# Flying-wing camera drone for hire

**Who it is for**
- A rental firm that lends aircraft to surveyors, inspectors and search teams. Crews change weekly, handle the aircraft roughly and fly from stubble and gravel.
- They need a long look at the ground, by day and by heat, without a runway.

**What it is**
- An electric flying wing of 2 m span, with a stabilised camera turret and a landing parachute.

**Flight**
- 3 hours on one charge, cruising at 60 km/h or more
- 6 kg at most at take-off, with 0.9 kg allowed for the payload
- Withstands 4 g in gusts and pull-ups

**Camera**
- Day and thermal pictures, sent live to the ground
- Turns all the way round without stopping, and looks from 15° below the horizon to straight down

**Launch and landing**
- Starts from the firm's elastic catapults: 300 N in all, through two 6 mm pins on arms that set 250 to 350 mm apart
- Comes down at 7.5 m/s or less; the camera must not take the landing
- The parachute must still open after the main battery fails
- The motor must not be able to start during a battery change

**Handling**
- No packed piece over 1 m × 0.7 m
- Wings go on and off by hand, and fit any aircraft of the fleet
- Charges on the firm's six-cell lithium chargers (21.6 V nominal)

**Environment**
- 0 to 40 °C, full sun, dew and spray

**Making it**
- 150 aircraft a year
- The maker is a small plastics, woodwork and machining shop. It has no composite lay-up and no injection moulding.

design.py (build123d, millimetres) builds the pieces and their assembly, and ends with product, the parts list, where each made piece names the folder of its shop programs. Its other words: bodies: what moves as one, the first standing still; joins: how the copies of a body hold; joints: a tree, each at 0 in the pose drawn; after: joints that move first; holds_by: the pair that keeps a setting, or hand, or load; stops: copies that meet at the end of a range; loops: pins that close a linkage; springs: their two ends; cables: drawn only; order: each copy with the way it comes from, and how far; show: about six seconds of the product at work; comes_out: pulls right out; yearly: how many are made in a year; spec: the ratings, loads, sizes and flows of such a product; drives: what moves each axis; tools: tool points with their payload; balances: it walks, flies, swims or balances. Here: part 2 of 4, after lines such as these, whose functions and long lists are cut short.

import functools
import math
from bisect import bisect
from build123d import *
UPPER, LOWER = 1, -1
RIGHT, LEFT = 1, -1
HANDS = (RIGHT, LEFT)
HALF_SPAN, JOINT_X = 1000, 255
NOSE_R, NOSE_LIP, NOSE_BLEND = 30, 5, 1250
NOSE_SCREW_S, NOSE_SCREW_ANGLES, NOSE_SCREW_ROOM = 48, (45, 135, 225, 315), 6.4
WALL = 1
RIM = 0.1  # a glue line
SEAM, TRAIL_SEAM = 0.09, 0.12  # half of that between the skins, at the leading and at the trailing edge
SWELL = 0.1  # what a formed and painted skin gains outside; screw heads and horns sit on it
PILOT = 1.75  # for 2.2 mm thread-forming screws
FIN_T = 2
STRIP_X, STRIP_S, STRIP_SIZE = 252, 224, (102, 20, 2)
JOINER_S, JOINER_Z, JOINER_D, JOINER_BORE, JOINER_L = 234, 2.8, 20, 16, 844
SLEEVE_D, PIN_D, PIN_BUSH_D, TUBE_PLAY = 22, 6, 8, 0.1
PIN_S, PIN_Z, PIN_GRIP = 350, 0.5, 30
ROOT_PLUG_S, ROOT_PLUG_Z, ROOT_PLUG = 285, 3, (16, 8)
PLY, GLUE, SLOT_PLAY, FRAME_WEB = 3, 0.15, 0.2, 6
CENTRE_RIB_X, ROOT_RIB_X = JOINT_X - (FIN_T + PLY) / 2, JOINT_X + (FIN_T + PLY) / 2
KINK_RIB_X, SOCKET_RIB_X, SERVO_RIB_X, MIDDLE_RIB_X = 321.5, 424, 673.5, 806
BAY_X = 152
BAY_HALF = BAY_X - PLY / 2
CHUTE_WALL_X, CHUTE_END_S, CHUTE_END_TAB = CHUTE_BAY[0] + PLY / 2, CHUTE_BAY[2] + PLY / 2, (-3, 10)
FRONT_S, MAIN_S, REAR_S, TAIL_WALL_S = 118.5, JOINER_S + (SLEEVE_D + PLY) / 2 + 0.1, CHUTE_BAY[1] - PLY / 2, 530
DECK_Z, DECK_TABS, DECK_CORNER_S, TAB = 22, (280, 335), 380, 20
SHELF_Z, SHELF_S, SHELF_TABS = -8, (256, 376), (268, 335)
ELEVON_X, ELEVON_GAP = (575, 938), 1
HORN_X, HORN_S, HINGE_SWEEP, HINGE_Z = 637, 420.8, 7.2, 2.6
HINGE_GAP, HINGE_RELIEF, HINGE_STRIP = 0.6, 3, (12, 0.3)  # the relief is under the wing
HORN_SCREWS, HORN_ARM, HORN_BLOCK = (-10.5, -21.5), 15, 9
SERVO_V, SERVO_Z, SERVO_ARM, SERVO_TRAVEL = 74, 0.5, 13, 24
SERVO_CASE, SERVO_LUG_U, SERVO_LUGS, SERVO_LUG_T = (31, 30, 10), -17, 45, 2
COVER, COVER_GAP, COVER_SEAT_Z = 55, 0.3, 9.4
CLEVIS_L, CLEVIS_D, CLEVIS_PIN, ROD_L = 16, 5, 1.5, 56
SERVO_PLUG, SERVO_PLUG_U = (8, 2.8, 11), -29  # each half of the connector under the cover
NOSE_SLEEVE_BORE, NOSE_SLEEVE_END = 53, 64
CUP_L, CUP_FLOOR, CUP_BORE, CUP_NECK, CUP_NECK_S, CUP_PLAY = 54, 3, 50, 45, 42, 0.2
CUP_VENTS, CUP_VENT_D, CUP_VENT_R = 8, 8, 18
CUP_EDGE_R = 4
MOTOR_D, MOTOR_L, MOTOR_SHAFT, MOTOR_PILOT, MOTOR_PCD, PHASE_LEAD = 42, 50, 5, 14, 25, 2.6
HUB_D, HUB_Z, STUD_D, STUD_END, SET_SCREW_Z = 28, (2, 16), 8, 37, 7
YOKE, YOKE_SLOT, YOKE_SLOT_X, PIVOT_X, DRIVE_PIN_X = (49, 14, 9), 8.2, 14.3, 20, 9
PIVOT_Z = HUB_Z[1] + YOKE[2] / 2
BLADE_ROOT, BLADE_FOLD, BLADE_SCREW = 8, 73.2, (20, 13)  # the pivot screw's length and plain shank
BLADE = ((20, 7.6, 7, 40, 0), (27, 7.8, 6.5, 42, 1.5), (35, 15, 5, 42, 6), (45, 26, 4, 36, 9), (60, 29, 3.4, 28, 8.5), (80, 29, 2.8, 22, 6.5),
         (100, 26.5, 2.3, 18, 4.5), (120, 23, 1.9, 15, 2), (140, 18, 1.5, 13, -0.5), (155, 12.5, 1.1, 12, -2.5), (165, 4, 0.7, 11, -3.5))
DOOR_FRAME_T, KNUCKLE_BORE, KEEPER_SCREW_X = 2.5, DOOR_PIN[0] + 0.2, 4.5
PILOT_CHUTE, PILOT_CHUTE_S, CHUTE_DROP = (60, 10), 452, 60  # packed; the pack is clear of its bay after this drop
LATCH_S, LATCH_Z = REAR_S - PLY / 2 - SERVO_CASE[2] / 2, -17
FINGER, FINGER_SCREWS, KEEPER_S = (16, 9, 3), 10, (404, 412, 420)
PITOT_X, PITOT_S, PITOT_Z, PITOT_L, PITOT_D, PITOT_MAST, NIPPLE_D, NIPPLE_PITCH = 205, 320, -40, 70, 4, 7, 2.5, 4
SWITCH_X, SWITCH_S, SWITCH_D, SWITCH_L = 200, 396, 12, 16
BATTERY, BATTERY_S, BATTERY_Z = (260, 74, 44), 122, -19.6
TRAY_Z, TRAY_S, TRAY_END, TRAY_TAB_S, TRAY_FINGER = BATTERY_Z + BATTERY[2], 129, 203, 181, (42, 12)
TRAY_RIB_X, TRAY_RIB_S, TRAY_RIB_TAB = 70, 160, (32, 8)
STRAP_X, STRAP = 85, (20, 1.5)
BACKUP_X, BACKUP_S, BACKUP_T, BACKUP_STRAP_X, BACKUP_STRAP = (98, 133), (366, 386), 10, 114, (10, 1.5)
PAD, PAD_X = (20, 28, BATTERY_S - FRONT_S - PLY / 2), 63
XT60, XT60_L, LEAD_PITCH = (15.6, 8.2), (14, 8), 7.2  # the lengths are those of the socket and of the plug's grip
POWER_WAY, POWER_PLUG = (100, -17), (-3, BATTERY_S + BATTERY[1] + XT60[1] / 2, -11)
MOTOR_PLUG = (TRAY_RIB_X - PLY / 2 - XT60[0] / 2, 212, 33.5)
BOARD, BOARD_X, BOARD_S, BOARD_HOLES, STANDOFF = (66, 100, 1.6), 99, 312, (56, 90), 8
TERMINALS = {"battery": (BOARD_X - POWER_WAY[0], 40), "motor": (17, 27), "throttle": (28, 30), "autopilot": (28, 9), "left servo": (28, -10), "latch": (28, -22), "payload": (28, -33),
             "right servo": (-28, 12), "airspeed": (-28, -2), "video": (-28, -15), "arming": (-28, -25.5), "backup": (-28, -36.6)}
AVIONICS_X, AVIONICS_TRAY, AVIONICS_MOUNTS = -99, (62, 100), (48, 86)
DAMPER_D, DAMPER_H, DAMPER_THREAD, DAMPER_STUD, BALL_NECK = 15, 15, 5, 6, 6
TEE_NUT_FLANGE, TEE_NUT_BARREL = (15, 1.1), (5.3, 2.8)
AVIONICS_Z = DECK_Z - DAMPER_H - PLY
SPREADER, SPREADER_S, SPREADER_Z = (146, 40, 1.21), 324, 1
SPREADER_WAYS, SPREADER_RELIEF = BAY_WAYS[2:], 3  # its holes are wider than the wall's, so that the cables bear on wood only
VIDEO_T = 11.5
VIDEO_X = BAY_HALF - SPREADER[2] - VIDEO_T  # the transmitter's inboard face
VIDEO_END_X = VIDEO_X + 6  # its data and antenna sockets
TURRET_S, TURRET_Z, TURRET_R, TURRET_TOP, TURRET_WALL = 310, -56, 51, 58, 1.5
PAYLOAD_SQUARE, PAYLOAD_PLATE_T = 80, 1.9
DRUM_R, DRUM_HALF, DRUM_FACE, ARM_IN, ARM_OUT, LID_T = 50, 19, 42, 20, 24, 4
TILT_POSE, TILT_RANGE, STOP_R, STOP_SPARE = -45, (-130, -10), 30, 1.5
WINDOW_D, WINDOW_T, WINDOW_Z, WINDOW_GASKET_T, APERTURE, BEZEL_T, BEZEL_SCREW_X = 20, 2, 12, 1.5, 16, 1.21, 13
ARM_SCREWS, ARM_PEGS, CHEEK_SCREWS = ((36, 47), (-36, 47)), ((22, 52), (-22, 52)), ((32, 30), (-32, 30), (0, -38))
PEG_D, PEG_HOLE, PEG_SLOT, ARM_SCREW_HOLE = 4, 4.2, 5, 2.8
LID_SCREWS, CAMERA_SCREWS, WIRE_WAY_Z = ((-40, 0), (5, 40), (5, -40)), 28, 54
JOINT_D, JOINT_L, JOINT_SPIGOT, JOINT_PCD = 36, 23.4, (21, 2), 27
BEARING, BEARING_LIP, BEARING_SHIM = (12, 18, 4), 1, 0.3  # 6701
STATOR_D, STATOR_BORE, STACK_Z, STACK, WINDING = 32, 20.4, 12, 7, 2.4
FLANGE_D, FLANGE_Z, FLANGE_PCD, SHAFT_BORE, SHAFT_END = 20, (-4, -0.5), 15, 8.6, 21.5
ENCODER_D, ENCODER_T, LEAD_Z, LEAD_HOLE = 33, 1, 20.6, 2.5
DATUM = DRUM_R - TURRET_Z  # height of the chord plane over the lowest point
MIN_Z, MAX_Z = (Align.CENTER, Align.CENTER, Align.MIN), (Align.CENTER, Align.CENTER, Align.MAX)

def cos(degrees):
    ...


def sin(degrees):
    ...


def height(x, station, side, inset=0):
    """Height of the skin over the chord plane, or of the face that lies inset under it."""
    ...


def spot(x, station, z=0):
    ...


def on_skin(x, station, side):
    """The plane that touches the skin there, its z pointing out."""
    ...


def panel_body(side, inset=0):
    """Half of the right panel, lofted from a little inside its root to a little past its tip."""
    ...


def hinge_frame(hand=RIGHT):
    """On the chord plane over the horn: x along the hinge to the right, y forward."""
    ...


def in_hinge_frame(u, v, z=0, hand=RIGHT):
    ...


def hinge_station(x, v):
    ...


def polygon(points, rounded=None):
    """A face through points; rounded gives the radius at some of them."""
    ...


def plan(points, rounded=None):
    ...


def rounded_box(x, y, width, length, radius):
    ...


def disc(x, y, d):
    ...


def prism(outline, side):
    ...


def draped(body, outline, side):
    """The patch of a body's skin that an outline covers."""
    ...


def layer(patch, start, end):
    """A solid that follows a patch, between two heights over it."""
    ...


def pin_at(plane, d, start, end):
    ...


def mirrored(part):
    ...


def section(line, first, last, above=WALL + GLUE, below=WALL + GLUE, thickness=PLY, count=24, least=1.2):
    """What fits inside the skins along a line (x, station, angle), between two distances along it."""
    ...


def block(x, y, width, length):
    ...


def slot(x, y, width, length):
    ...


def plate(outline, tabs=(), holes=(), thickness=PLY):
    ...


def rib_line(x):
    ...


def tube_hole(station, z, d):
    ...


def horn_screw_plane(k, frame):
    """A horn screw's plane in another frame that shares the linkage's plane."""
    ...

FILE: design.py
def make_tray_rib():
    """Takes the battery's weight straight to the upper skin when the aircraft lands on its back. Behind the tray its lower edge is a rail for the pack."""
    z, width = TRAY_RIB_TAB
    with BuildPart() as rib_plate:
        with BuildSketch():
            add(section(rib_line(TRAY_RIB_X), TRAY_S, MAIN_S - PLY / 2, count=8))
            split(bisect_by=Plane.XZ.offset(-TRAY_Z), keep=Keep.BOTTOM)
            add(block((TRAY_S + TRAY_END) / 2, TRAY_Z, TRAY_END - TRAY_S + SLOT_PLAY, 2 * PLY), mode=Mode.SUBTRACT)
            add(block(TRAY_RIB_S, TRAY_Z + PLY, TAB, 2 * PLY))
            add(block(MAIN_S - 1, z, PLY + 2, width))
        extrude(amount=PLY / 2, both=True)
    return rib_plate.part


def grid(x, station, width, length):
    return [(x + i * width / 2, station + j * length / 2) for j in (-1, 1) for i in (1, -1)]


TURRET_MOUNTS = grid(0, TURRET_S, PAYLOAD_SQUARE, PAYLOAD_SQUARE)
TRAY_MOUNTS = grid(AVIONICS_X, TURRET_S, *AVIONICS_MOUNTS)
BOARD_MOUNTS = grid(BOARD_X, BOARD_S, *BOARD_HOLES)


def make_deck():
    right = [(BAY_HALF, MAIN_S + PLY / 2), (BAY_HALF, DECK_CORNER_S), (CHUTE_WALL_X, REAR_S - PLY / 2)]
    mounts = [disc(x, -s, d) for places, d in ((TURRET_MOUNTS, TEE_NUT_BARREL[0] + 0.2), (TRAY_MOUNTS, BALL_NECK), (BOARD_MOUNTS, 3.3)) for x, s in places]
    ways = [disc(0, -TURRET_S, JOINT_D + 14), rounded_box(-38, -TURRET_S - 2, 56, 18, 6), rounded_box(71, -282, 42, 18, 4)]
    windows = [rounded_box(AVIONICS_X, -TURRET_S, 44, 56, 8), rounded_box(BOARD_X + 5, -BOARD_S - 12, 44, 44, 8), *(rounded_box(hand * 56, -DECK_CORNER_S, 92, 20, 8) for hand in HANDS)]
    strap = [slot(BACKUP_STRAP_X, -s - way * 1.3, BACKUP_STRAP[0] + 0.4, 2.4) for s, way in zip(BACKUP_S, (-1, 1))]
    return plate(plan([*right, *((-x, s) for x, s in right[::-1])]), [block(0, -s, 2 * BAY_HALF + 2 * PLY, TAB) for s in DECK_TABS], [*mounts, *ways, *windows, *strap])


def make_shelf():
    """Of the right outer bay; the left one is the same, turned over."""
    inner, outer, (first, last) = BAY_X + PLY / 2, CENTRE_RIB_X - PLY / 2, SHELF_S
    tabs = [*(block(BAY_X + 1, -s, PLY + 2, TAB) for s in SHELF_TABS), block(CENTRE_RIB_X - 1, -SHELF_TABS[0], PLY + 2, TAB)]
    return plate(block((inner + outer) / 2, -(first + last) / 2, outer - inner, last - first), tabs, [tube_hole(PITOT_X, -PITOT_S, PITOT_MAST), rounded_box(PITOT_X - 3, -294, 70, 30, 8)])


def make_avionics_tray():
    return plate(rounded_box(AVIONICS_X, -TURRET_S, *AVIONICS_TRAY, 6), holes=[disc(x, -s, BALL_NECK) for x, s in TRAY_MOUNTS])


def make_battery_pad():
    return plate(rounded_box(0, 0, *PAD[:2], 2), thickness=PAD[2])


def make_payload_plate():
    """A cross from the pan housing to four dampers on an 80 mm square."""
    with BuildPart() as cross:
        with BuildSketch() as outline:
            Circle(JOINT_D / 2 + 6)
            for angle in (45, 135):
                SlotCenterToCenter(PAYLOAD_SQUARE * math.sqrt(2), DAMPER_D + 1, rotation=angle)
            fillet([v for v in outline.vertices() if math.hypot(v.X, v.Y) < JOINT_D], 8)
            Circle(JOINT_SPIGOT[0] / 2 + 0.1, mode=Mode.SUBTRACT)
            with GridLocations(PAYLOAD_SQUARE, PAYLOAD_SQUARE, 2, 2):
                Circle(2.25, mode=Mode.SUBTRACT)
            with PolarLocations(JOINT_PCD / 2, 4, 45):
                Circle(1.15, mode=Mode.SUBTRACT)
        extrude(amount=PAYLOAD_PLATE_T)
    return cross.part


# ================================================================ Joiner, strips and plugs of the panel joints

def tube(d, bore, length, lead=0.4):
    with BuildPart() as round_stock:
        Cylinder(d / 2, length, align=MIN_Z)
        if lead:
            chamfer(round_stock.edges().filter_by(GeomType.CIRCLE), lead)
        if bore:
            Cylinder(bore / 2, length, align=MIN_Z, mode=Mode.SUBTRACT)
    return round_stock.part


def make_joiner():
    return tube(JOINER_D, JOINER_BORE, JOINER_L, 0.8)


def make_sleeve():
    return tube(SLEEVE_D, JOINER_D + TUBE_PLAY, 2 * JOINT_X - FIN_T)


def make_panel_socket():
    return tube(SLEEVE_D, JOINER_D + TUBE_PLAY, SOCKET_RIB_X - ROOT_RIB_X)


PIN_X = (JOINT_X - FIN_T / 2 - PIN_GRIP, KINK_RIB_X + 4.5)


def make_rear_pin():
    return tube(PIN_D, 0, PIN_X[1] - PIN_X[0], 0.8)


def make_pin_bush():
    return tube(PIN_BUSH_D, PIN_D + TUBE_PLAY, PIN_GRIP + 2)


@functools.cache
def make_right_joint_strip():
    length, width, thickness = STRIP_SIZE
    places = [STRIP_X + length * (k / 6 - 0.5) for k in range(7)]
    rows = [[spot(x, s, height(x, s, UPPER) + 0.08) for s in (STRIP_S + width * k / 2 for k in (-1, 0, 1))] for x in places]
    lift = Vector(0, 0, thickness)
    with BuildPart() as strip:
        add(Solid.make_loft([Wire([Edge.make_spline(r), Edge.make_line(r[2], r[2] + lift), Edge.make_spline([p + lift for p in r[::-1]]), Edge.make_line(r[0] + lift, r[0])]) for r in rows]))
        add(prism(rounded_box(STRIP_X, -STRIP_S, length - 0.2, width - 0.2, 2.5), UPPER), mode=Mode.INTERSECT)
    return strip.part


def make_left_joint_strip():
    return mirrored(make_right_joint_strip())


def make_root_socket():
    """Its face lies on z = 0 and its body below; the bore is keyed."""
    with BuildPart() as socket:
        Box(*ROOT_PLUG, 14, align=MAX_Z)
        with BuildSketch():
            Trapezoid(12.4, 5.2, 75)
        extrude(amount=-8, mode=Mode.SUBTRACT)
    return socket.part


def make_root_plug():
    with BuildPart() as plug:
        with Locations((0, 0, FIN_T)):
            Box(*ROOT_PLUG, 11, align=MIN_Z)
        with BuildSketch(Plane.XY.offset(FIN_T)):
            Trapezoid(12.1, 5, 75)
        extrude(amount=-FIN_T - 7.5)
        chamfer(plug.faces().sort_by(Axis.Z)[0].edges(), 0.5)
    return plug.part


# ================================================================ Elevon drives

@functools.cache
def make_right_hinge_strip():
    """Aramid tape under both upper skins"""
    ends = (ELEVON_X[0] + 1, ELEVON_X[1] - 1)
    band = lambda ends, half: plan([*((x, hinge_station(x, half)) for x in ends), *((x, hinge_station(x, -half)) for x in ends[::-1])])
    with BuildPart() as strip:
        add(layer(draped(panel_body(UPPER, WALL), band(ELEVON_X, HINGE_STRIP[0]), UPPER), -HINGE_STRIP[1] - 0.04, -0.04))
        add(prism(band(ends, HINGE_STRIP[0] / 2), UPPER), mode=Mode.INTERSECT)
    return strip.part


def make_left_hinge_strip():
    return mirrored(make_right_hinge_strip())


SERVO_END = -4 - SERVO_CASE[0]


def make_servo_case():
    """A thin wing servo about its output, which points along x; the lugs are flush with its upper side"""
    length, width, thickness = SERVO_CASE
    with BuildPart() as case:
        with Locations((SERVO_END + length / 2, 0, 0)):
            Box(length, width, thickness)
        fillet(case.edges().filter_by(Axis.Z), 1.5)
        with BuildSketch(Plane.XY.offset(thickness / 2)):
            with Locations((SERVO_LUG_U, 0)):
                SlotCenterToCenter(SERVO_LUGS, 8, rotation=90)
                with GridLocations(0, SERVO_LUGS, 1, 2):
                    Circle(1.35, mode=Mode.SUBTRACT)
        extrude(amount=-SERVO_LUG_T)
        add(pin_at(Plane.YZ, 9, -4, -2.8))
        add(pin_at(Plane.YZ, 5.1, -10, -2.8), mode=Mode.SUBTRACT)
    return case.part


def make_servo_arm():
    with BuildPart() as arm:
        with BuildSketch(Plane.YZ):
            Circle(4)
            Polygon((-3.5, 0), (-2.5, -SERVO_ARM), (2.5, -SERVO_ARM), (3.5, 0), align=None)
            with Locations((0, -SERVO_ARM)):
                Circle(2.5)
                Circle(CLEVIS_PIN / 2 + 0.03, mode=Mode.SUBTRACT)
        extrude(amount=1, both=True)
        add([pin_at(Plane.YZ, 5, -9.9, 0), pin_at(Plane.YZ, 4.5, 0, 2.4)])
    return arm.part


def make_servo_disc():
    with BuildPart() as horn:
        with BuildSketch(Plane.YZ):
            SlotOverall(16, 9, rotation=90)
            with GridLocations(0, FINGER_SCREWS, 1, 2):
                Circle(1, mode=Mode.SUBTRACT)
        extrude(amount=1, both=True)
        add(pin_at(Plane.YZ, 5, -9.9, 0))
    return horn.part


def make_servo_socket():
    """On the wing's lead, which is laid before the panel is shut; its mouth is on z = 0"""
    width, thickness, length = SERVO_PLUG
    with BuildPart() as socket:
        Box(width, thickness, length, align=MAX_Z)
        with BuildSketch():
            Trapezoid(width - 1, thickness - 1, 70)
        extrude(amount=-6, mode=Mode.SUBTRACT)
    return socket.part


def make_servo_plug():
    width, thickness, length = SERVO_PLUG
    with BuildPart() as plug:
        Box(width, thickness, length, align=MIN_Z)
        with BuildSketch():
            Trapezoid(width - 0.98, thickness - 0.98, 70)
        extrude(amount=-5.8)
    return plug.part


LUG_Z = SERVO_Z + SERVO_CASE[2] / 2


def lug_planes(z, hand=RIGHT):
    return [Plane(in_hinge_frame(SERVO_LUG_U, SERVO_V + way * SERVO_LUGS / 2, z, hand)) for way in (1, -1)]


@functools.cache
def make_right_servo_frame():
    """A U that is bonded to the lower skin and takes the servo's lugs"""
    inner, outer, end = SERVO_CASE[1] / 2 + 0.3, SERVO_LUGS / 2 + 4.5, SERVO_END - 0.5
    half = [(end - 4, inner + 3), (SERVO_LUG_U - 7, outer), (SERVO_LUG_U + 7, outer), (-5, inner + 3), (-5, inner), (end, inner)]
    outline = polygon([*((u, SERVO_V + v) for u, v in half), *((u, SERVO_V - v) for u, v in half[::-1])])
    top = LUG_Z - SERVO_LUG_T
    with BuildPart() as frame:
        add(layer(draped(panel_body(LOWER, WALL), hinge_frame() * outline, LOWER), RIM, 15))
        split(bisect_by=Plane.XY.offset(top), keep=Keep.BOTTOM)
        add([pin_at(p, 3.5, -6.5, 0) for p in lug_planes(top)], mode=Mode.SUBTRACT)
        add(hinge_frame() * Solid.make_box(10, 6, 10, Plane((end - 7, SERVO_V - 3, SERVO_Z - 2))), mode=Mode.SUBTRACT)  # the lead's way
    return frame.part


def make_left_servo_frame():
    return mirrored(make_right_servo_frame())


@functools.cache
def make_right_servo_cover():
    patch = draped(panel_body(UPPER), hinge_frame() * rounded_box(SERVO_LUG_U, SERVO_V, COVER, COVER, 4), UPPER)
    with BuildPart() as cover:
        add([pin_at(p, 8.4, 0, 12) for p in lug_planes(LUG_Z)])
        add(layer(patch, -0.6, 10), mode=Mode.SUBTRACT)
        add(layer(patch, -1.4, 0))
        add([pin_at(p, 2.9, 0, 12) for p in lug_planes(LUG_Z)], mode=Mode.SUBTRACT)
        add([pin_at(p, 5.2, 0, 12) for p in lug_planes(COVER_SEAT_Z)], mode=Mode.SUBTRACT)
    return cover.part


def make_left_servo_cover():
    return mirrored(make_right_servo_cover())


HORN_EYE_Z, ARM_EYE_Z, HORN_HOLE = HINGE_Z - HORN_ARM, SERVO_Z - SERVO_ARM, CLEVIS_PIN + 0.1


def horn_seat(hand=RIGHT):
    """On the elevon's underside between the screws: y forward along it, z inward."""
    front, rear = (p + Vector(0, 0, -height(p.X, -p.Y, LOWER) - SWELL - 0.04) for p in (in_hinge_frame(0, v, 0, hand) for v in HORN_SCREWS))
    way = Vector(cos(HINGE_SWEEP), -hand * sin(HINGE_SWEEP))
    return Location(Plane((front + rear) / 2, x_dir=way, z_dir=way.cross(front - rear)))


def horn_eye():
    return (horn_seat().inverse() * Pos(in_hinge_frame(0, 0, HORN_EYE_Z))).position


def make_horn():
    """Under the elevon"""
    eye = horn_eye()
    with BuildPart() as horn:
        with BuildSketch():
            RectangleRounded(6.5, 18.5, 2)
        extrude(amount=-8)
        with BuildSketch(Plane.YZ):
            with Locations((eye.Y, eye.Z)):
                Circle(3)
            add(polygon([(8, 0), (9, 0), (eye.Y + 2, eye.Z + 2), (eye.Y, eye.Z - 3), (8, -8)]))
        extrude(amount=1, both=True)
        add(pin_at(Plane((0, eye.Y, eye.Z), z_dir=(1, 0, 0)), HORN_HOLE, -2, 2), mode=Mode.SUBTRACT)
        add([pin_at(horn_screw_plane(k, horn_seat()), PILOT, -18, 0) for k in range(2)], mode=Mode.SUBTRACT)
    return horn.part


def make_clevis():
    """M2, about its pin, which lies along x; the rod enters along z"""
    with BuildPart() as clevis:
        with BuildSketch(Plane.YZ):
            Circle(2.2)
            Rectangle(4.4, 8.5, align=(Align.CENTER, Align.MIN))
            Circle(CLEVIS_PIN / 2, mode=Mode.SUBTRACT)
        extrude(amount=CLEVIS_D / 2, both=True)
        add(pin_at(Plane.XY, 4, 8, CLEVIS_L))
        Box(2.3, 6, 14, mode=Mode.SUBTRACT)
        add(pin_at(Plane.XY, 2, 7, CLEVIS_L), mode=Mode.SUBTRACT)
    return clevis.part


def pushrod_plane(hand):
    """In the middle of the pushrod, z toward the servo."""
    front, rear = in_hinge_frame(0, SERVO_V, ARM_EYE_Z, hand), in_hinge_frame(0, 0, HORN_EYE_Z, hand)
    return Location(Plane((front + rear) / 2, x_dir=(cos(HINGE_SWEEP), -hand * sin(HINGE_SWEEP), 0), z_dir=front - rear))


PUSHROD_HALF = math.hypot(SERVO_V, HORN_EYE_Z - ARM_EYE_Z) / 2


# ================================================================ Propeller drive

def turned(profile, rounded=None):
    """A solid of revolution about z from (radius, z) points."""
    with BuildPart() as round_part:
        with BuildSketch(Plane.XZ):
            add(polygon(profile, rounded))
        revolve(axis=Axis.Z)
    return round_part.part


NOSE_SLEEVE_R, CUP_R, CUP_PILOT = NOSE_R - WALL - RIM, (NOSE_SLEEVE_BORE - CUP_PLAY) / 2, MOTOR_PILOT + 0.1
MOTOR_BASE_Z = CUP_FLOOR - CUP_L
LEAD_VENT = (CUP_VENT_R * cos(180 / CUP_VENTS), -CUP_VENT_R * sin(180 / CUP_VENTS))  # the phase leads leave by this one


def nose_screw_holes(radius):
    return [Plane((radius * cos(angle), radius * sin(angle), -NOSE_SCREW_S), z_dir=(cos(angle), sin(angle), 0)) for angle in NOSE_SCREW_ANGLES]


def make_nose_sleeve():
    """Bonded into both skins and to the keel. It laps the nose's seams, takes the screws' heads, and keeps the cup's heat from the skins"""
    bore, front, rear = NOSE_SLEEVE_BORE / 2, -NOSE_LIP, -NOSE_SLEEVE_END
    with BuildPart() as sleeve:
        add(turned([(bore + 0.5, front), (NOSE_SLEEVE_R, front), (NOSE_SLEEVE_R, rear), (bore, rear), (bore, front - 0.5)]))
        add([pin_at(p, 3.4, -4, 1) for p in nose_screw_holes(NOSE_SLEEVE_R)], mode=Mode.SUBTRACT)
    return sleeve.part


def make_motor_cup():
    """Its rounded lip ends the nose, and its skirt slides into the sleeve. The motor stands on its floor, so that the leads leave behind the bell and never pass it."""
    pilot, bore, neck = CUP_PILOT / 2, CUP_BORE / 2, CUP_NECK / 2
    with BuildPart() as cup:
        add(turned([(bore + 0.5, 0), (NOSE_R, 0), (NOSE_R, -NOSE_LIP), (CUP_R, -NOSE_LIP), (CUP_R, -CUP_L + 0.8), (CUP_R - 0.8, -CUP_L), (pilot, -CUP_L), (pilot, MOTOR_BASE_Z), (neck, MOTOR_BASE_Z),
                    (neck, -CUP_NECK_S), (bore, bore - neck - CUP_NECK_S), (bore, -0.5)], {1: CUP_EDGE_R}))
        with Locations((0, 0, MOTOR_BASE_Z)):
            with PolarLocations(CUP_VENT_R, CUP_VENTS, 180 / CUP_VENTS):
                Hole(CUP_VENT_D / 2, CUP_FLOOR)
            with PolarLocations(MOTOR_PCD / 2, 4):
                Hole(1.7, CUP_FLOOR)
        add([pin_at(p, 3, neck - CUP_R - 1, 1) for p in nose_screw_holes(CUP_R)], mode=Mode.SUBTRACT)
    return cup.part


def make_motor_stator():
    """Motor base: 4 M3 on a 25 mm circle"""
    base = MOTOR_BASE_Z
    with BuildPart() as stator:
        add(turned([(2.55, base - 2), (MOTOR_PILOT / 2, base - 2), (MOTOR_PILOT / 2, base), (MOTOR_D / 2 - 4.5, base), (MOTOR_D / 2, base + 5), (MOTOR_D / 2, base + 10), (15, base + 10), (15, base + 14),
                    (17.5, base + 14), (17.5, base + 40), (15, base + 40), (15, base + 44), (2.55, base + 44)]))
        with Locations((0, 0, base)), PolarLocations(MOTOR_PCD / 2, 4):
            Cylinder(1.5, 6.5, align=MIN_Z, mode=Mode.SUBTRACT)
        add(pin_at(Plane((*LEAD_VENT, base)), CUP_VENT_D - 1, -CUP_FLOOR, 7))  # the leads' grommet
    return stator.part


def make_motor_rotor():
    base, front, shaft = MOTOR_BASE_Z, MOTOR_BASE_Z + MOTOR_L, MOTOR_SHAFT / 2
    with BuildPart() as rotor:
        add(turned([(0, 11), (shaft - 0.4, 11), (shaft, 10.6), (shaft, front), (MOTOR_D / 2 - 3, front), (MOTOR_D / 2, front - 3), (MOTOR_D / 2, base + 10.5), (17.9, base + 10.5), (17.9, front - 5.9),
                    (shaft, front - 5.9), (shaft, base - 2), (0, base - 2)]))
        with Locations((0, 0, front - 3)), PolarLocations(12, 6):
            Cylinder(3.5, 6, mode=Mode.SUBTRACT)
        with Locations((0, -shaft, SET_SCREW_Z + 1)):
            Box(6, 1, 8, mode=Mode.SUBTRACT)  # the flat for the set screw
    return rotor.part


HUB_BORE, HUB_BORE_END, HUB_POINT = MOTOR_SHAFT + 0.02, 12.5, 1.45
YOKE_BORE, YOKE_HOLE, DRIVE_PIN_HOLE = STUD_D + 0.1, 3.1, 2.97


def make_propeller_hub():
    (rear, front), stud, r = HUB_Z, STUD_D / 2, HUB_D / 2
    with BuildPart() as hub:
        add(turned([(HUB_BORE / 2, rear), (r - 0.5, rear), (r, rear + 0.5), (r, front - 0.5), (r - 0.5, front), (stud, front), (stud, STUD_END - 0.9), (stud - 0.9, STUD_END), (0, STUD_END),
                    (0, HUB_BORE_END + HUB_POINT), (HUB_BORE / 2, HUB_BORE_END)]))
        add(pin_at(Plane.XZ.shift_origin((0, 0, SET_SCREW_Z)), 4, -r, r), mode=Mode.SUBTRACT)
        with Locations((DRIVE_PIN_X, 0, front)):
            Hole(DRIVE_PIN_HOLE / 2, front - rear)
    return hub.part


def make_propeller_yoke():
    """Blade roots 8 mm wide on 3 mm pivots."""
    length, width, thickness = YOKE
    with BuildPart() as yoke:
        with BuildSketch():
            RectangleRounded(length, width, 1)
            with GridLocations(2 * YOKE_SLOT_X + 20, 0, 2, 1):
                RectangleRounded(20, YOKE_SLOT, 1.7, mode=Mode.SUBTRACT)
            Circle(YOKE_BORE / 2, mode=Mode.SUBTRACT)
            with Locations((DRIVE_PIN_X, 0)):
                Circle(YOKE_HOLE / 2, mode=Mode.SUBTRACT)
        extrude(amount=thickness)
        add([pin_at(Plane.XZ.shift_origin((hand * PIVOT_X, 0, thickness / 2)), YOKE_HOLE, -width, width) for hand in HANDS], mode=Mode.SUBTRACT)
    return yoke.part


def make_blade():
    """About its pivot, which lies along y; its heel stops it when it is spread."""
    with BuildPart() as blade:
        for radius, chord, thickness, pitch, lean in BLADE:
            with BuildSketch(Plane((radius - PIVOT_X, 0, lean), x_dir=(0, 1, 0), z_dir=(1, 0, 0))):
                Ellipse(chord / 2, thickness / 2, rotation=pitch)
        loft()
        add(pin_at(Plane.XZ, YOKE[2], -BLADE_ROOT / 2, BLADE_ROOT / 2))
        Box(PIVOT_X - YOKE_SLOT_X - 0.03, 4.6, 4, align=(Align.MAX, Align.CENTER, Align.MIN))
        add(pin_at(Plane.XZ, 3.06, -BLADE_ROOT, BLADE_ROOT), mode=Mode.SUBTRACT)
    return blade.part


# ================================================================ The turret's joint, used for pan and for tilt

HUB_TOP = BEARING_LIP + 2 * BEARING[2] + BEARING_SHIM
INNER_RING, OUTER_RING = 13.8, 16.4  # the shoulders that touch one ring only
BEARING_SEAT, JOURNAL = BEARING[1] + 0.02, BEARING[0] - 0.02  # for retaining compound
STATOR_SEAT, COIL_ROOM, ENCODER_SEAT = STATOR_D + 0.06, STATOR_D - 2.4, ENCODER_D + 0.1
SPACER = (INNER_RING + 0.2, BEARING[0] + 0.1, STACK_Z - HUB_TOP)


def make_joint_housing():
    r, (spigot, step), seat, top = JOINT_D / 2, JOINT_SPIGOT, BEARING_SEAT / 2, JOINT_L - ENCODER_T
    stator, coils = STATOR_SEAT / 2, COIL_ROOM / 2
    with BuildPart() as housing:
        add(turned([(OUTER_RING / 2, 0), (spigot / 2 - 0.3, 0), (spigot / 2, 0.3), (spigot / 2, step), (r - 0.3, step), (r, step + 0.3), (r, JOINT_L), (ENCODER_SEAT / 2, JOINT_L), (ENCODER_SEAT / 2, top),
                    (stator, top), (stator, STACK_Z), (coils, STACK_Z), (coils, HUB_TOP), (seat + 0.3, HUB_TOP), (seat, HUB_TOP - 0.3), (seat, BEARING_LIP), (OUTER_RING / 2, BEARING_LIP)]))
        with Locations((0, 0, HUB_TOP)), PolarLocations(JOINT_PCD / 2, 4, 45):
            Hole(1, HUB_TOP)
        add(pin_at(Plane.YZ.shift_origin((0, 0, LEAD_Z)), LEAD_HOLE, 0, r), mode=Mode.SUBTRACT)
    return housing.part


CLIP_Z, CLIP_GROOVE = STACK_Z + STACK, (11.5, 1.1)  # DIN 471, 12 x 1

def make_joint_shaft():
    (low, high), r, bore, groove = FLANGE_Z, JOURNAL / 2, SHAFT_BORE / 2, CLIP_GROOVE[0] / 2
    with BuildPart() as shaft:
        add(turned([(bore, low), (FLANGE_D / 2 - 0.3, low), (FLANGE_D / 2, low + 0.3), (FLANGE_D / 2, high),
                    (INNER_RING / 2, high), (INNER_RING / 2, BEARING_LIP), (r, BEARING_LIP), (r, CLIP_Z), (groove, CLIP_Z), (groove, CLIP_Z + CLIP_GROOVE[1]), (r, CLIP_Z + CLIP_GROOVE[1]),
                    (r, SHAFT_END - 0.3), (r - 0.3, SHAFT_END), (bore, SHAFT_END)]))
        with Locations((0, 0, low)), PolarLocations(FLANGE_PCD / 2, 4, 45):
            Cylinder(1, high - low, align=MIN_Z, mode=Mode.SUBTRACT)
    return shaft.part


def make_joint_spacer():
    return tube(*SPACER, 0)


def make_bearing_inner():
    return tube(15, BEARING[0], BEARING[2], 0)


def make_bearing_outer():
    return tube(BEARING[1], 15.06, BEARING[2], 0.2)


def make_bearing_shim():
    """Between the outer rings only. The inner rings are pressed together with 15 N while their compound sets, so the pair runs back to back without play."""
    return tube(BEARING[1] - 0.1, 16, BEARING_SHIM, 0)


def make_joint_stator():
    low, high, bore, rim = STACK_Z, STACK_Z + STACK, STATOR_BORE / 2, STATOR_D / 2
    return turned([(bore, low), (bore + 0.5, low - WINDING), (rim - 1.8, low - WINDING), (rim - 1.8, low), (rim, low), (rim, high), (rim - 1.8, high), (rim - 1.8, high + WINDING), (bore + 0.5, high + WINDING), (bore, high)])


def make_joint_rotor():
    return tube(STATOR_BORE - 0.8, BEARING[0] + 0.02, STACK, 0.2)


def make_circlip():
    inner, lug, back, hole, wide, gap = CLIP_GROOVE[0] / 2, 3.3, 1.8, 1.7, 3.4, 3.3
    aside = (gap + wide) / 2
    with BuildPart() as clip:
        with BuildSketch() as flat:
            with Locations((0, 0.2 * back)):
                Circle(inner + 0.8 * back)
            with Locations((-aside, -0.6 * inner), (aside, -0.6 * inner)):
                Rectangle(wide, inner + lug, align=(Align.CENTER, Align.MAX))
            Circle(inner + lug, mode=Mode.INTERSECT)
            Circle(inner, mode=Mode.SUBTRACT)
            Rectangle(gap, inner + 2 * lug, align=(Align.CENTER, Align.MAX), mode=Mode.SUBTRACT)
            fillet(flat.vertices(), 0.15 * back)
            with Locations((0, -math.sqrt((inner + lug - hole) ** 2 - aside ** 2))), GridLocations(2 * aside, 0, 2, 1):
                Circle(hole / 2, mode=Mode.SUBTRACT)
        extrude(amount=1)
    return clip.part


def make_encoder_ring():
    return tube(17, BEARING[0] + 0.02, SHAFT_END - CLIP_Z - CLIP_GROOVE[1], 0)


def make_encoder_board():
    with BuildPart() as board:
        Cylinder(ENCODER_D / 2, ENCODER_T, align=MIN_Z)
        Cylinder(SHAFT_BORE / 2, ENCODER_T, align=MIN_Z, mode=Mode.SUBTRACT)
        with Locations((7.3, 0, 0)):
            Box(3, 3, 0.5, align=MAX_Z)
    return board.part


def make_slip_ring_body():
    return turned([(0, 4), (4, 4), (4, JOINT_L), (8, JOINT_L), (8, JOINT_L + 1), (0, JOINT_L + 1)])


def make_slip_ring_rotor():
    return tube(SHAFT_BORE - 0.06, 0, 2.95, 0.3)


# ================================================================ Turret

CHEEK_BOSS = (4.6, 0.4)  # gives the cheeks' screws two diameters of thread
PAN_JOINT = Pos(0, 0, TURRET_TOP - 1 - FLANGE_Z[0]) * Rot(0, 0, 180)
TILT_JOINT = Location(Plane((ARM_OUT - JOINT_SPIGOT[1], 0, 0), x_dir=(0, 0, 1), z_dir=(1, 0, 0)))


def across(y, z):
    return Plane((0, y, z), x_dir=(0, 1, 0), z_dir=(1, 0, 0))


def square_of(pcd):
    return [(pcd / 2 * cos(a), pcd / 2 * sin(a)) for a in (45, 135, 225, 315)]


def slab(x0, x1, z0=-80):
    return Solid.make_box(x1 - x0, 160, 80 - z0, Plane((x0, -80, z0)))


def turret_form(inset=0):
    """A ball below its centre and a cylinder above."""
    r = TURRET_R - inset
    with BuildPart() as form:
        with BuildSketch(Plane.YZ):
            with BuildLine():
                CenterArc((0, 0), r, -90, 90)
                Polyline((r, 0), (r, TURRET_TOP - inset), (0, TURRET_TOP - inset), (0, -r))
            make_face()
        revolve(axis=Axis.Z)
    return form.part


def ball(radius):
    return Rot(0, 90, 0) * Solid.make_sphere(radius)


def make_turret_fork():
    """The bridge under the pan shaft, with the arm that carries the tilt joint."""
    with BuildPart() as fork:
        add(turret_form())
        add(slab(-ARM_IN, ARM_OUT), mode=Mode.INTERSECT)
        add([Solid.make_box(2 * ARM_IN, 160, 116, Plane((-ARM_IN, -80, -80))), pin_at(across(0, 0), 2 * TURRET_R + 0.2, -ARM_IN, ARM_IN)], mode=Mode.SUBTRACT)
        chamfer([edge for edge in fork.edges().filter_by(GeomType.CIRCLE).filter_by_position(Axis.X, ARM_IN - 0.1, ARM_IN + 0.1) if edge.center().Z < 0], 0.6)
        add([*(pin_at(across(*p), PEG_D, -ARM_IN - 3, -ARM_IN) for p in ARM_PEGS), *(pin_at(across(*p), CHEEK_BOSS[0], ARM_IN - CHEEK_BOSS[1], ARM_IN) for p in CHEEK_SCREWS)])
        cuts = [pin_at(Plane.XY, FLANGE_D + 0.2, TURRET_TOP - 1, TURRET_TOP), pin_at(Plane.XY, SHAFT_BORE, 45, TURRET_TOP), pin_at(across(0, WIRE_WAY_Z), 3.6, -ARM_IN, ARM_OUT), pin_at(across(0, 0), JOINT_SPIGOT[0] + 0.2, ARM_IN, ARM_OUT)]
        for x, y in square_of(FLANGE_PCD):
            cuts += [pin_at(Plane((x, y, 0)), 2.3, 45, TURRET_TOP), pin_at(Plane((x, y, 0)), 4.2, 45, TURRET_TOP - 3.6)]
        for p in square_of(JOINT_PCD):
            cuts += [pin_at(across(*p), 2.3, ARM_IN, ARM_OUT), pin_at(across(*p), 4.2, ARM_IN, ARM_IN + 2.1)]
        cuts += [pin_at(across(*p), PILOT, -ARM_IN, -ARM_IN + 8) for p in ARM_SCREWS] + [pin_at(across(*p), PILOT, ARM_IN - 1, ARM_OUT) for p in CHEEK_SCREWS]
        for cut in cuts:
            add(cut, mode=Mode.SUBTRACT)
    return fork.part


def make_turret_arm():
    """The left arm, with the idle bearing and the tilt stop. The fork's front peg locates it in a round hole, and the rear peg clocks it in a slot; the screws only clamp."""
    front_peg, rear_peg = ARM_PEGS
    with BuildPart() as arm:
        add(turret_form())
        add(slab(-ARM_OUT, -ARM_IN), mode=Mode.INTERSECT)
        chamfer(arm.faces().sort_by(Axis.X)[-1].edges().filter_by(GeomType.CIRCLE), 0.6)
        add(pin_at(across(0, 0), BEARING[1] + 6, -ARM_OUT - 1.6, -ARM_OUT))
        add([pin_at(across(0, STOP_R), 8, -ARM_OUT - 1, -ARM_OUT), *(pin_at(across(*p), CHEEK_BOSS[0], -ARM_OUT - CHEEK_BOSS[1], -ARM_OUT) for p in CHEEK_SCREWS)])
        cuts = [pin_at(across(0, 0), BEARING_SEAT, -ARM_OUT, -ARM_IN), pin_at(across(0, 0), OUTER_RING, -ARM_OUT - 2, -ARM_OUT)]
        for places, d in (([front_peg], PEG_HOLE), (ARM_SCREWS, ARM_SCREW_HOLE), (CHEEK_SCREWS, PILOT), ([(0, WIRE_WAY_Z)], 3.6), ([(0, STOP_R)], 3.1)):
            cuts += [pin_at(across(*p), d, -ARM_OUT - 1, -ARM_IN) for p in places]
        add(cuts, mode=Mode.SUBTRACT)
        with BuildSketch(across(*rear_peg).offset(-ARM_OUT)):
            SlotOverall(PEG_SLOT, PEG_HOLE)
        extrude(amount=ARM_OUT - ARM_IN, mode=Mode.SUBTRACT)
    return arm.part


CHEEK_SEAT = ARM_OUT + 2.2


def make_turret_cheek():
    with BuildPart() as room:
        add(turret_form(TURRET_WALL))
        add([pin_at(across(*p), 7.4, 0, TURRET_R) for p in CHEEK_SCREWS], mode=Mode.SUBTRACT)
    with BuildPart() as cheek:
        add(turret_form())
        add(slab(ARM_OUT, TURRET_R + 1), mode=Mode.INTERSECT)
        add(room.part, mode=Mode.SUBTRACT)
        add([pin_at(across(*p), 2.5, 0, TURRET_R) for p in CHEEK_SCREWS], mode=Mode.SUBTRACT)
        add([pin_at(across(*p), 4.8, CHEEK_SEAT, TURRET_R) for p in CHEEK_SCREWS], mode=Mode.SUBTRACT)
        add([pin_at(across(*p), CHEEK_BOSS[0] + 0.4, 0, ARM_OUT + CHEEK_BOSS[1] + 0.2) for p in CHEEK_SCREWS], mode=Mode.SUBTRACT)
    return cheek.part


LID_R, LID_FLAT, LID_IN, LID_SEAT, DRUM_SEAT = 44.2, DRUM_FACE - 4.25, -DRUM_HALF + LID_T, -DRUM_HALF + 2.2, 15.4
LID_HOLE, LID_HEAD, LID_BORE, STOP_SLOT = 2.5, 4.8, 7, (3.5, 2.5)
STOP_ARC = (90 - TILT_RANGE[1] - STOP_SPARE, TILT_RANGE[1] - TILT_RANGE[0] + 2 * STOP_SPARE)  # first angle and sweep
FLANGE_SEATS = (FLANGE_Z[0] - 2.6, DRUM_SEAT - ARM_OUT + JOINT_SPIGOT[1])  # of the screws' heads, along each joint
WINDOW_FLOOR = DRUM_FACE - WINDOW_T - WINDOW_GASKET_T * 2 / 3  # the sponge ring is squeezed by a third


def facing(x, z):
    """Along the line of sight."""
    return Plane((x, 0, z), x_dir=(1, 0, 0), z_dir=(0, 1, 0))


def make_camera_drum():
    """The tilting middle of the ball; it looks along y, and is open on the left."""
    with BuildPart() as room:
        add(ball(DRUM_R - 1.6))
        add(slab(-DRUM_HALF - 1, DRUM_HALF - 2.2), mode=Mode.INTERSECT)
        split(bisect_by=Plane.XZ.offset(4 - DRUM_FACE), keep=Keep.TOP)
        add(pin_at(across(0, 0), FLANGE_D + 4, DRUM_SEAT, DRUM_HALF), mode=Mode.SUBTRACT)
        add(Solid.make_box(2 * DRUM_HALF, 2, 5, Plane((LID_IN + 0.2, DRUM_FACE - 4.7, -2.5))), mode=Mode.SUBTRACT)  # a rib for the bezel's screws
        for y, z in LID_SCREWS:
            outward = Rot(math.degrees(math.atan2(z, y)), 0, 0)
            add(outward * Solid.make_box(2 * DRUM_HALF, 15, 6, Plane((LID_IN, math.hypot(y, z) - 3, -3))), mode=Mode.SUBTRACT)  # a lug for the lid
            add(outward * Solid.make_box(DRUM_HALF, DRUM_R, 3, Plane((DRUM_SEAT, 0, -1.5))), mode=Mode.SUBTRACT)  # a rib from it to the hub
    with BuildPart() as drum:
        add(ball(DRUM_R))
        add(slab(-DRUM_HALF, DRUM_HALF), mode=Mode.INTERSECT)
        split(bisect_by=Plane.XZ.offset(-DRUM_FACE), keep=Keep.TOP)
        add(room.part, mode=Mode.SUBTRACT)
        cuts = [pin_at(across(0, 0), FLANGE_D + 0.2, DRUM_HALF - 1, DRUM_HALF), *(pin_at(across(*p), 2.3, 0, DRUM_HALF) for p in square_of(FLANGE_PCD)), *(pin_at(across(*p), PILOT, LID_IN, LID_IN + 7) for p in LID_SCREWS)]
        for way in HANDS:
            cuts += [pin_at(facing(0, way * WINDOW_Z), APERTURE, 30, DRUM_FACE), pin_at(facing(0, way * WINDOW_Z), WINDOW_D + 0.6, WINDOW_FLOOR, DRUM_FACE), pin_at(facing(way * BEZEL_SCREW_X, 0), PILOT, 30, DRUM_FACE)]
        for cut in cuts:
            add(cut, mode=Mode.SUBTRACT)
    return drum.part


TRUNNION_END = ARM_OUT + 0.5
CAMERA_HOLES = [(i * CAMERA_SCREWS / 2, j * CAMERA_SCREWS / 2) for i in (1, -1) for j in (1, -1)]


def make_camera_lid():
    """Carries the cameras and the hollow trunnion; the stop pin runs in its arc, which ends a little past the controller's range."""
    with BuildPart() as lid:
        add(pin_at(across(0, 0), 2 * LID_R, -DRUM_HALF, LID_IN))
        split(bisect_by=Plane.XZ.offset(-LID_FLAT), keep=Keep.TOP)
        add([pin_at(across(0, 0), INNER_RING, -ARM_IN, -DRUM_HALF), pin_at(across(0, 0), JOURNAL, -TRUNNION_END, -ARM_IN)])
        with BuildSketch(Plane.YZ.offset(-DRUM_HALF)):
            with BuildLine():
                path = CenterArc((0, 0), STOP_R, *STOP_ARC)
            SlotArc(path, STOP_SLOT[0])
        extrude(amount=STOP_SLOT[1], mode=Mode.SUBTRACT)
        add([pin_at(across(0, 0), LID_BORE, -ARM_OUT - 1, 0), *(pin_at(across(*p), LID_HOLE, -DRUM_HALF, 0) for p in (*LID_SCREWS, *CAMERA_HOLES))], mode=Mode.SUBTRACT)
        add([pin_at(across(*p), LID_HEAD, -DRUM_HALF, LID_SEAT) for p in (*LID_SCREWS, *CAMERA_HOLES)], mode=Mode.SUBTRACT)
    return lid.part


def make_camera():
    """A visual camera over a thermal one, in one block."""
    with BuildPart() as camera:
        add(Solid.make_box(13 - LID_IN, 48, 48, Plane((LID_IN, -22, -24))))
        fillet(camera.edges().filter_by(Axis.X), 3)
        add([pin_at(facing(0, WINDOW_Z), 19, 26, 37), pin_at(facing(0, -WINDOW_Z), 16, 26, 37)])
        add([pin_at(facing(0, way * WINDOW_Z), 12, 36, 37) for way in HANDS] + [pin_at(across(*p), 2, LID_IN, LID_IN + 5.5) for p in CAMERA_HOLES], mode=Mode.SUBTRACT)
    return camera.part


def make_window():
    return tube(WINDOW_D, 0, WINDOW_T, 0.2)


def make_window_gasket():
    return tube(WINDOW_D, APERTURE, WINDOW_GASKET_T, 0)


def make_window_bezel():
    with BuildPart() as bezel:
        with BuildSketch() as outline:
            Circle(26)
            Rectangle(35, 60, mode=Mode.INTERSECT)
            fillet(outline.vertices(), 4)
            with GridLocations(0, 2 * WINDOW_Z, 1, 2):
                Circle(APERTURE / 2 + 0.5, mode=Mode.SUBTRACT)
            with GridLocations(2 * BEZEL_SCREW_X, 0, 2, 1):
                Circle(1.2, mode=Mode.SUBTRACT)
        extrude(amount=BEZEL_T)
    return bezel.part


def make_damper():
    """Silicone gel between two hexagon plates; it is screwed into the deck from below. 
    The rim of the hatch's hole ends the turret's sway, and the payload plate is too wide to fall through it."""
    plates = 2
    with BuildPart() as damper:
        with BuildSketch(Plane.XY, Plane.XY.offset(DAMPER_H - plates)):
            RegularPolygon(DAMPER_D / 2, 6)
        extrude(amount=plates)
        add(turned([(0, plates), (6, plates), (5, DAMPER_H / 2), (6, DAMPER_H - plates), (0, DAMPER_H - plates)]))
        add(pin_at(Plane.XY, 4, DAMPER_H, DAMPER_H + DAMPER_STUD))
        add(pin_at(Plane.XY, 4, 0, DAMPER_THREAD), mode=Mode.SUBTRACT)
    return damper.part


def make_tee_nut():
    (flange, high), (barrel, length) = TEE_NUT_FLANGE, TEE_NUT_BARREL
    return turned([(2, high), (flange / 2, high), (flange / 2, 0), (barrel / 2, 0), (barrel / 2, -length), (2, -length)])


def make_damper_ball():
    """Hollow silicone, buttoned into the deck and the avionics tray. Four carry the tray at 32 Hz."""
    neck, middle = BALL_NECK / 2, DAMPER_H / 2
    half = [(1.5, -PLY - 2), (neck + 0.3, -PLY - 2), (neck + 1.2, -PLY), (neck, -PLY), (neck, 0), (neck + 2, 0), (neck + 2, 2), (DAMPER_D / 2, middle - 2)]
    inside = [(DAMPER_D / 2 - 1.5, middle - 1.5), (1.5, 2)]
    other = lambda points: [(r, DAMPER_H - z) for r, z in points[::-1]]
    return turned([*half, *other(half), *other(inside), *inside])


# ================================================================ Battery and avionics

def make_battery():
    """24 cells of size 21700, each of 5.5 Ah and good for 12 A, in two layers, in shrink sleeve, with a webbing loop by which it is slid and lifted."""
    width, length, depth = BATTERY
    with BuildPart() as pack:
        Box(width, length, depth, align=(Align.CENTER, Align.MAX, Align.MIN))
        fillet(pack.edges().filter_by(Axis.Y), 11)
        fillet(pack.faces().filter_by(Axis.Y).edges(), 2)
        with BuildSketch(Plane.YZ), Locations((20 - length, -3)):
            SlotOverall(32, 8)
            SlotOverall(30, 6, mode=Mode.SUBTRACT)
        extrude(amount=12.5, both=True)
    return pack.part


def make_battery_strap():
    (width, thickness), (_, length, depth) = STRAP, BATTERY
    loop = polygon([(0, 0), (0, depth - 1), (BATTERY_S - TRAY_S, depth + PLY), (-length, depth + PLY), (-length, 0)])
    with BuildPart() as strap:
        with BuildSketch(Plane.YZ):
            add(loop)
            offset(amount=thickness)
            add(loop, mode=Mode.SUBTRACT)
        extrude(amount=width / 2, both=True)
    return strap.part


def xt60_section(shrink):
    w, h = XT60[0] / 2 - shrink, XT60[1] / 2 - shrink
    return polygon([(-w, -h), (w - 2, -h), (w, 2 - h), (w, h - 2), (w - 2, h), (-w, h)])


def make_power_socket():
    """XT60 on flying leads, its mouth on z = 0. The battery's pair is stowed in the hatch's opening, and is drawn out to be joined or parted."""
    with BuildPart() as socket:
        Box(*XT60, XT60_L[0], align=MAX_Z)
        extrude(xt60_section(0.8), -7.5, mode=Mode.SUBTRACT)
    return socket.part


def make_power_plug():
    with BuildPart() as plug:
        extrude(xt60_section(0), XT60_L[1])
        extrude(xt60_section(0.785), -7.3)
    return plug.part


def heavy_lead(name, way):
    """The hole for one of the two wires of a heavy terminal."""
    x, y = TERMINALS[name]
    return x + way * LEAD_PITCH / 2, y


def make_power_board():
    with BuildPart() as board:
        with BuildSketch():
            RectangleRounded(*BOARD[:2], 3)
            with GridLocations(*BOARD_HOLES, 2, 2):
                Circle(1.6, mode=Mode.SUBTRACT)
            with Locations(*(heavy_lead(name, way) for name in ("battery", "motor") for way in HANDS)):
                Circle(1.5, mode=Mode.SUBTRACT)
        extrude(amount=BOARD[2])
    return board.part


def module(x, station, z, sockets=(), radius=1.5):
    """A cased unit between these limits, with a keyed socket at each (x, station, z, width, length)."""
    with BuildPart() as unit:
        add(Solid.make_box(x[1] - x[0], station[1] - station[0], z[1] - z[0], Plane(spot(x[0], station[1], z[0]))))
        fillet(unit.edges().filter_by(Axis.Z), radius)
        for sx, ss, sz, width, length in sockets:
            with Locations(spot(sx, ss, sz)):
                Box(width, length, 4)
    return unit.part


ESC_X, ESC_S, ESC_Z = (PLY / 2, 13.5), (66, 114), (-15, 15)
PHASE_X, PHASE_S, PHASE_Z = 16, 100, (7, 0, -7)  # the mouths of its three bullet sockets
UNIT_Z = AVIONICS_Z - 4  # height of the sockets under the avionics tray
SHELF_TOP = SHELF_Z + PLY


def make_motor_controller():
    with BuildPart() as controller:
        add(module(ESC_X, ESC_S, ESC_Z))
        with Locations(*(spot(ESC_X[1], (ESC_S[0] + PHASE_S) / 2, z) for z in (-8, -4, 0, 4, 8))):
            Box(4, 26, 1.5, mode=Mode.SUBTRACT)  # cooling fins
        add([pin_at(facing(PHASE_X, z), 6, 2 - ESC_S[1], -PHASE_S) for z in PHASE_Z])
    return controller.part


def make_autopilot():
    return module((-118, -80), (272, 310), (AVIONICS_Z - 13, AVIONICS_Z), [(-80, 284, UNIT_Z, 4, 14), (-118, 282, UNIT_Z, 4, 9), (-118, 304, UNIT_Z, 4, 8), (-99, 310, UNIT_Z, 8, 3)], 3)


def make_turret_controller():
    return module((-115, -83), (317, 349), (AVIONICS_Z - 8, AVIONICS_Z), [(-83, 324, UNIT_Z, 4, 10), (-83, 338, UNIT_Z, 4, 16), (-99, 317, UNIT_Z, 8, 3), (-93, 349, UNIT_Z, 8, 4), (-105, 349, UNIT_Z, 8, 4)])


def make_modem():
    return module((-BAY_HALF, -139), (262, 297), (-14, 9), [(-139, 282, UNIT_Z, 4, 9)])


def make_video_transmitter():
    return module((VIDEO_X, VIDEO_X + VIDEO_T), (309, 343), (-14, 10), [(VIDEO_X, 327, 0, 4, 8), (VIDEO_END_X, 343, -8, 6, 4), (VIDEO_END_X, 309, 0, 5, 3)])


def make_heat_spreader():
    """The video transmitter's heat sink. It lies on the right bay wall in elastic glue, and the transmitter sits on it with thermal tape"""
    length, depth, thickness = SPREADER
    with BuildPart() as spreader:
        with BuildSketch():
            with Locations((SPREADER_S, SPREADER_Z)):
                RectangleRounded(length, depth, 3)
            for station, z, d in SPREADER_WAYS:
                with Locations((station, z)):
                    Circle((d + SPREADER_RELIEF) / 2, mode=Mode.SUBTRACT)
        extrude(amount=thickness / 2, both=True)
    return spreader.part


def make_satellite_receiver():
    with BuildPart() as receiver:
        add(module((-216, -184), (336, 368), (SHELF_TOP, 3), [(-200, 336, 0, 9, 4)], 3))
        with Locations(spot(-200, 352, 3)):
            Box(25, 25, 4, align=MIN_Z)  # the patch antenna
    return receiver.part


def make_airspeed_sensor():
    with BuildPart() as sensor:
        add(module((BAY_X + PLY / 2, 162), (311, 343), (4, 19), [(158, 343, 8, 5, 3)]))
        add([pin_at(across(-PITOT_S + way * NIPPLE_PITCH / 2, 14), NIPPLE_D, 162, 168) for way in HANDS])  # total and static pressure
    return sensor.part


def make_antenna():
    with BuildPart() as dipole:
        Box(86, 12, 1, align=MIN_Z)
        Box(6, 6, 3, align=MIN_Z)
    return dipole.part


def make_backup_cell():
    return module(BACKUP_X, BACKUP_S, (DECK_Z - BACKUP_T, DECK_Z))


def make_backup_strap():
    """Round the backup cell and through two slots of the deck, in reach of the payload hatch."""
    (width, thickness), loop = BACKUP_STRAP, block(0, (PLY - BACKUP_T) / 2, BACKUP_S[1] - BACKUP_S[0], BACKUP_T + PLY)
    with BuildPart() as strap:
        with BuildSketch(Plane.YZ):
            add(loop)
            offset(amount=thickness)
            add(loop, mode=Mode.SUBTRACT)
        extrude(amount=width / 2, both=True)
    return strap.part


def make_arming_switch():
    """Pressed from outside; its flange is bonded inside the skin."""
    r = SWITCH_D / 2
    return turned([(0, -2), (r - 1.5, -2), (r - 1.5, -0.8), (r, -0.8), (r, WALL + RIM), (r + 2, WALL + RIM), (r + 2, 4), (r, 4), (r, SWITCH_L), (0, SWITCH_L)])


def make_pitot_probe():
    """Under the right outer bay, outside the propeller's wash: total pressure at its tip."""
    top, static = SHELF_TOP + 2, PITOT_L - 8 * PITOT_D
    with BuildPart() as probe:
        add([pin_at(Plane.XY, PITOT_MAST, PITOT_Z - 3, top), pin_at(facing(0, PITOT_Z), PITOT_D, 0, PITOT_L)])
        chamfer(probe.edges().sort_by(Axis.Y)[-1], 1)
        add([pin_at(Plane((0, way * NIPPLE_PITCH / 2, top)), NIPPLE_D, 0, 5) for way in HANDS])
        add([pin_at(Plane((0, way * NIPPLE_PITCH / 2, top)), 1.5, 0, 5) for way in HANDS], mode=Mode.SUBTRACT)
        add(pin_at(facing(0, PITOT_Z), 1.5, static + 5, PITOT_L), mode=Mode.SUBTRACT)
        for way in ((1, 0, 0), (0, 0, 1)):
            add(pin_at(Plane((0, static, PITOT_Z), z_dir=way), 0.8, -PITOT_D, PITOT_D), mode=Mode.SUBTRACT)
    return probe.part


# ================================================================ Standard parts

def shank(d, length, point=0.12):
    return [(0, -length), (d / 2 - point * d, -length), (d / 2, -length + point * d), (d / 2, 0)]


def keyed(part, key, top, depth):
    with BuildPart() as screw:
        add(part)
        with BuildSketch(Plane.XY.offset(top)):
            RegularPolygon(key / 2, 6, major_radius=False)
        extrude(amount=-depth, mode=Mode.SUBTRACT)
    return screw.part


def make_cap_screw(d, length):
    head, key = {2: (3.8, 1.5), 3: (5.5, 2.5)}[d]
    return keyed(turned([*shank(d, length), (head / 2, 0), (head / 2, 0.9 * d), (head / 2 - 0.1 * d, d), (0, d)]), key, d, 0.55 * d)


def make_button_screw(d, length):
    head, high, key = {2.5: (4.7, 1.4, 1.5), 3: (5.7, 1.65, 2), 4: (7.6, 2.2, 2.5)}[d]
    return keyed(turned([*shank(d, length), (head / 2, 0), (head / 2, 0.15 * high), (0.42 * head, 0.55 * high), (0.23 * head, high), (0, high)]), key, high, 0.6 * high)


def make_set_screw(d, length):
    return keyed(turned([*shank(d, length), (0, 0)]), d / 2, 0, 2)


def make_tapping_screw(length):
    with BuildPart() as screw:
        add(turned([(0, -length), (0.2, -length), (1.1, -length + 1.76), (1.1, 0), (2.1, 0), (2.1, 1.06), (1.4, 1.83), (0, 1.83)]))
        with Locations((0, 0, 1.83)):
            Box(2.2, 0.5, 1, align=MAX_Z, mode=Mode.SUBTRACT)
            Box(0.5, 2.2, 1, align=MAX_Z, mode=Mode.SUBTRACT)
    return screw.part


def make_nut(d, flats, high, collar=0):
    with BuildPart() as nut:
        with BuildSketch():
            RegularPolygon(flats / 2, 6, major_radius=False)
        extrude(amount=high)
        add(turned([(0, 0), (flats / 2, 0), (0.6 * flats, 0.07 * flats), (0.6 * flats, high - 0.07 * flats), (flats / 2, high), (0, high)]), mode=Mode.INTERSECT)
        if collar:
            add(pin_at(Plane.XY, 0.9 * flats, high, high + collar))
        add(pin_at(Plane.XY, d, 0, high + collar), mode=Mode.SUBTRACT)
    return nut.part


def make_dowel(d, length):
    return tube(d, 0, length, d / 10)


def make_insert(d):
    return turned([(d / 2, 0), (d / 2 + 0.5, 0), (d / 2 + 0.5, -4), (d / 2, -4)])


def make_pushrod():
    return turned([*shank(2, ROD_L), (0, 0)])


def make_standoff():
    flats = 5.5
    with BuildPart() as standoff:
        Cylinder(0.59 * flats, STANDOFF, align=MIN_Z)
        chamfer(standoff.edges().filter_by(GeomType.CIRCLE), 0.08 * flats)
        with BuildSketch():
            RegularPolygon(flats / 2, 6, major_radius=False, rotation=30)
        extrude(amount=STANDOFF, mode=Mode.INTERSECT)
        Cylinder(1.5, STANDOFF, align=MIN_Z, mode=Mode.SUBTRACT)
    return standoff.part


def make_washer():
    return tube(16, 8.4, 1.6, 0)


# ================================================================ Places

LIFT = Pos(0, 0, DATUM)
PINCHED = LIFT * Pos(0, 0, TRAIL_SEAM / 2)  # an elevon's skins are pressed together while their glue sets
NOSE = LIFT * Rot(-90, 0, 0)
BLADES = [NOSE * Rot(0, 0, angle) * Pos(PIVOT_X, 0, PIVOT_Z) for angle in (0, 180)]
SERVOS = [LIFT * hinge_frame(hand) * Pos(0, SERVO_V, SERVO_Z) * Rot(0, 0, 90 - 90 * hand) for hand in HANDS]
LATCH = LIFT * Location(Plane(spot(0, LATCH_S, LATCH_Z), x_dir=(0, 0, -1), z_dir=(0, -1, 0)))
FINGER_SEAT = LIFT * Pos(spot(0, LATCH_S, LATCH_Z - 1 - FINGER[2]))
TURRET = LIFT * Pos(spot(0, TURRET_S, TURRET_Z))
DRUM = TURRET * Rot(TILT_POSE, 0, 0)
HOUSINGS, SHAFTS = (TURRET * PAN_JOINT, TURRET * TILT_JOINT), (TURRET * PAN_JOINT, DRUM * TILT_JOINT)
BEARINGS = [*(housing * Pos(0, 0, BEARING_LIP + k * (BEARING[2] + BEARING_SHIM)) for housing in HOUSINGS for k in (0, 1)), TURRET * Pos(-ARM_OUT, 0, 0) * Rot(0, 90, 0)]
CHEEKS = [TURRET, TURRET * Rot(0, 0, 180)]
PLATE_Z = DECK_Z - DAMPER_H - PAYLOAD_PLATE_T
XT60_PAIRS = [LIFT * Location(Plane(spot(*POWER_PLUG), x_dir=(0, 0, 1), z_dir=(-1, 0, 0))), LIFT * Pos(spot(*MOTOR_PLUG)) * Rot(-90, 0, 0)]
SERVO_PLUG_Z = LUG_Z + SERVO_PLUG[1] / 2
SERVO_PLUGS = [LIFT * hinge_frame(hand) * Pos(hand * SERVO_PLUG_U, SERVO_V, SERVO_PLUG_Z) * Rot(-90, 0, 0) for hand in HANDS]
PILOT_CHUTE_SEAT = on_skin(0, PILOT_CHUTE_S, LOWER).offset(-WALL - DOOR_FRAME_T - 0.2)
SWITCH_SEAT = on_skin(SWITCH_X, SWITCH_S, LOWER)
ANTENNA_X, ANTENNA_S = 202, 266
UP, DOWN, FORE, AFT, STARBOARD, PORT = [0, 0, 1], [0, 0, -1], [0, 1, 0], [0, -1, 0], [1, 0, 0], [-1, 0, 0]


def on(plane):
    return LIFT * Location(plane)


def at(x, station, z, way=UP):
    """A place in the airframe whose z points that way."""
    return on(Plane(spot(x, station, z), z_dir=way))


def turned_to(x, y, z, way):
    return Location(Plane((x, y, z), z_dir=way))


def level(z):
    """Of a plywood plate that lies on that height."""
    return LIFT * Pos(0, 0, z + PLY / 2)
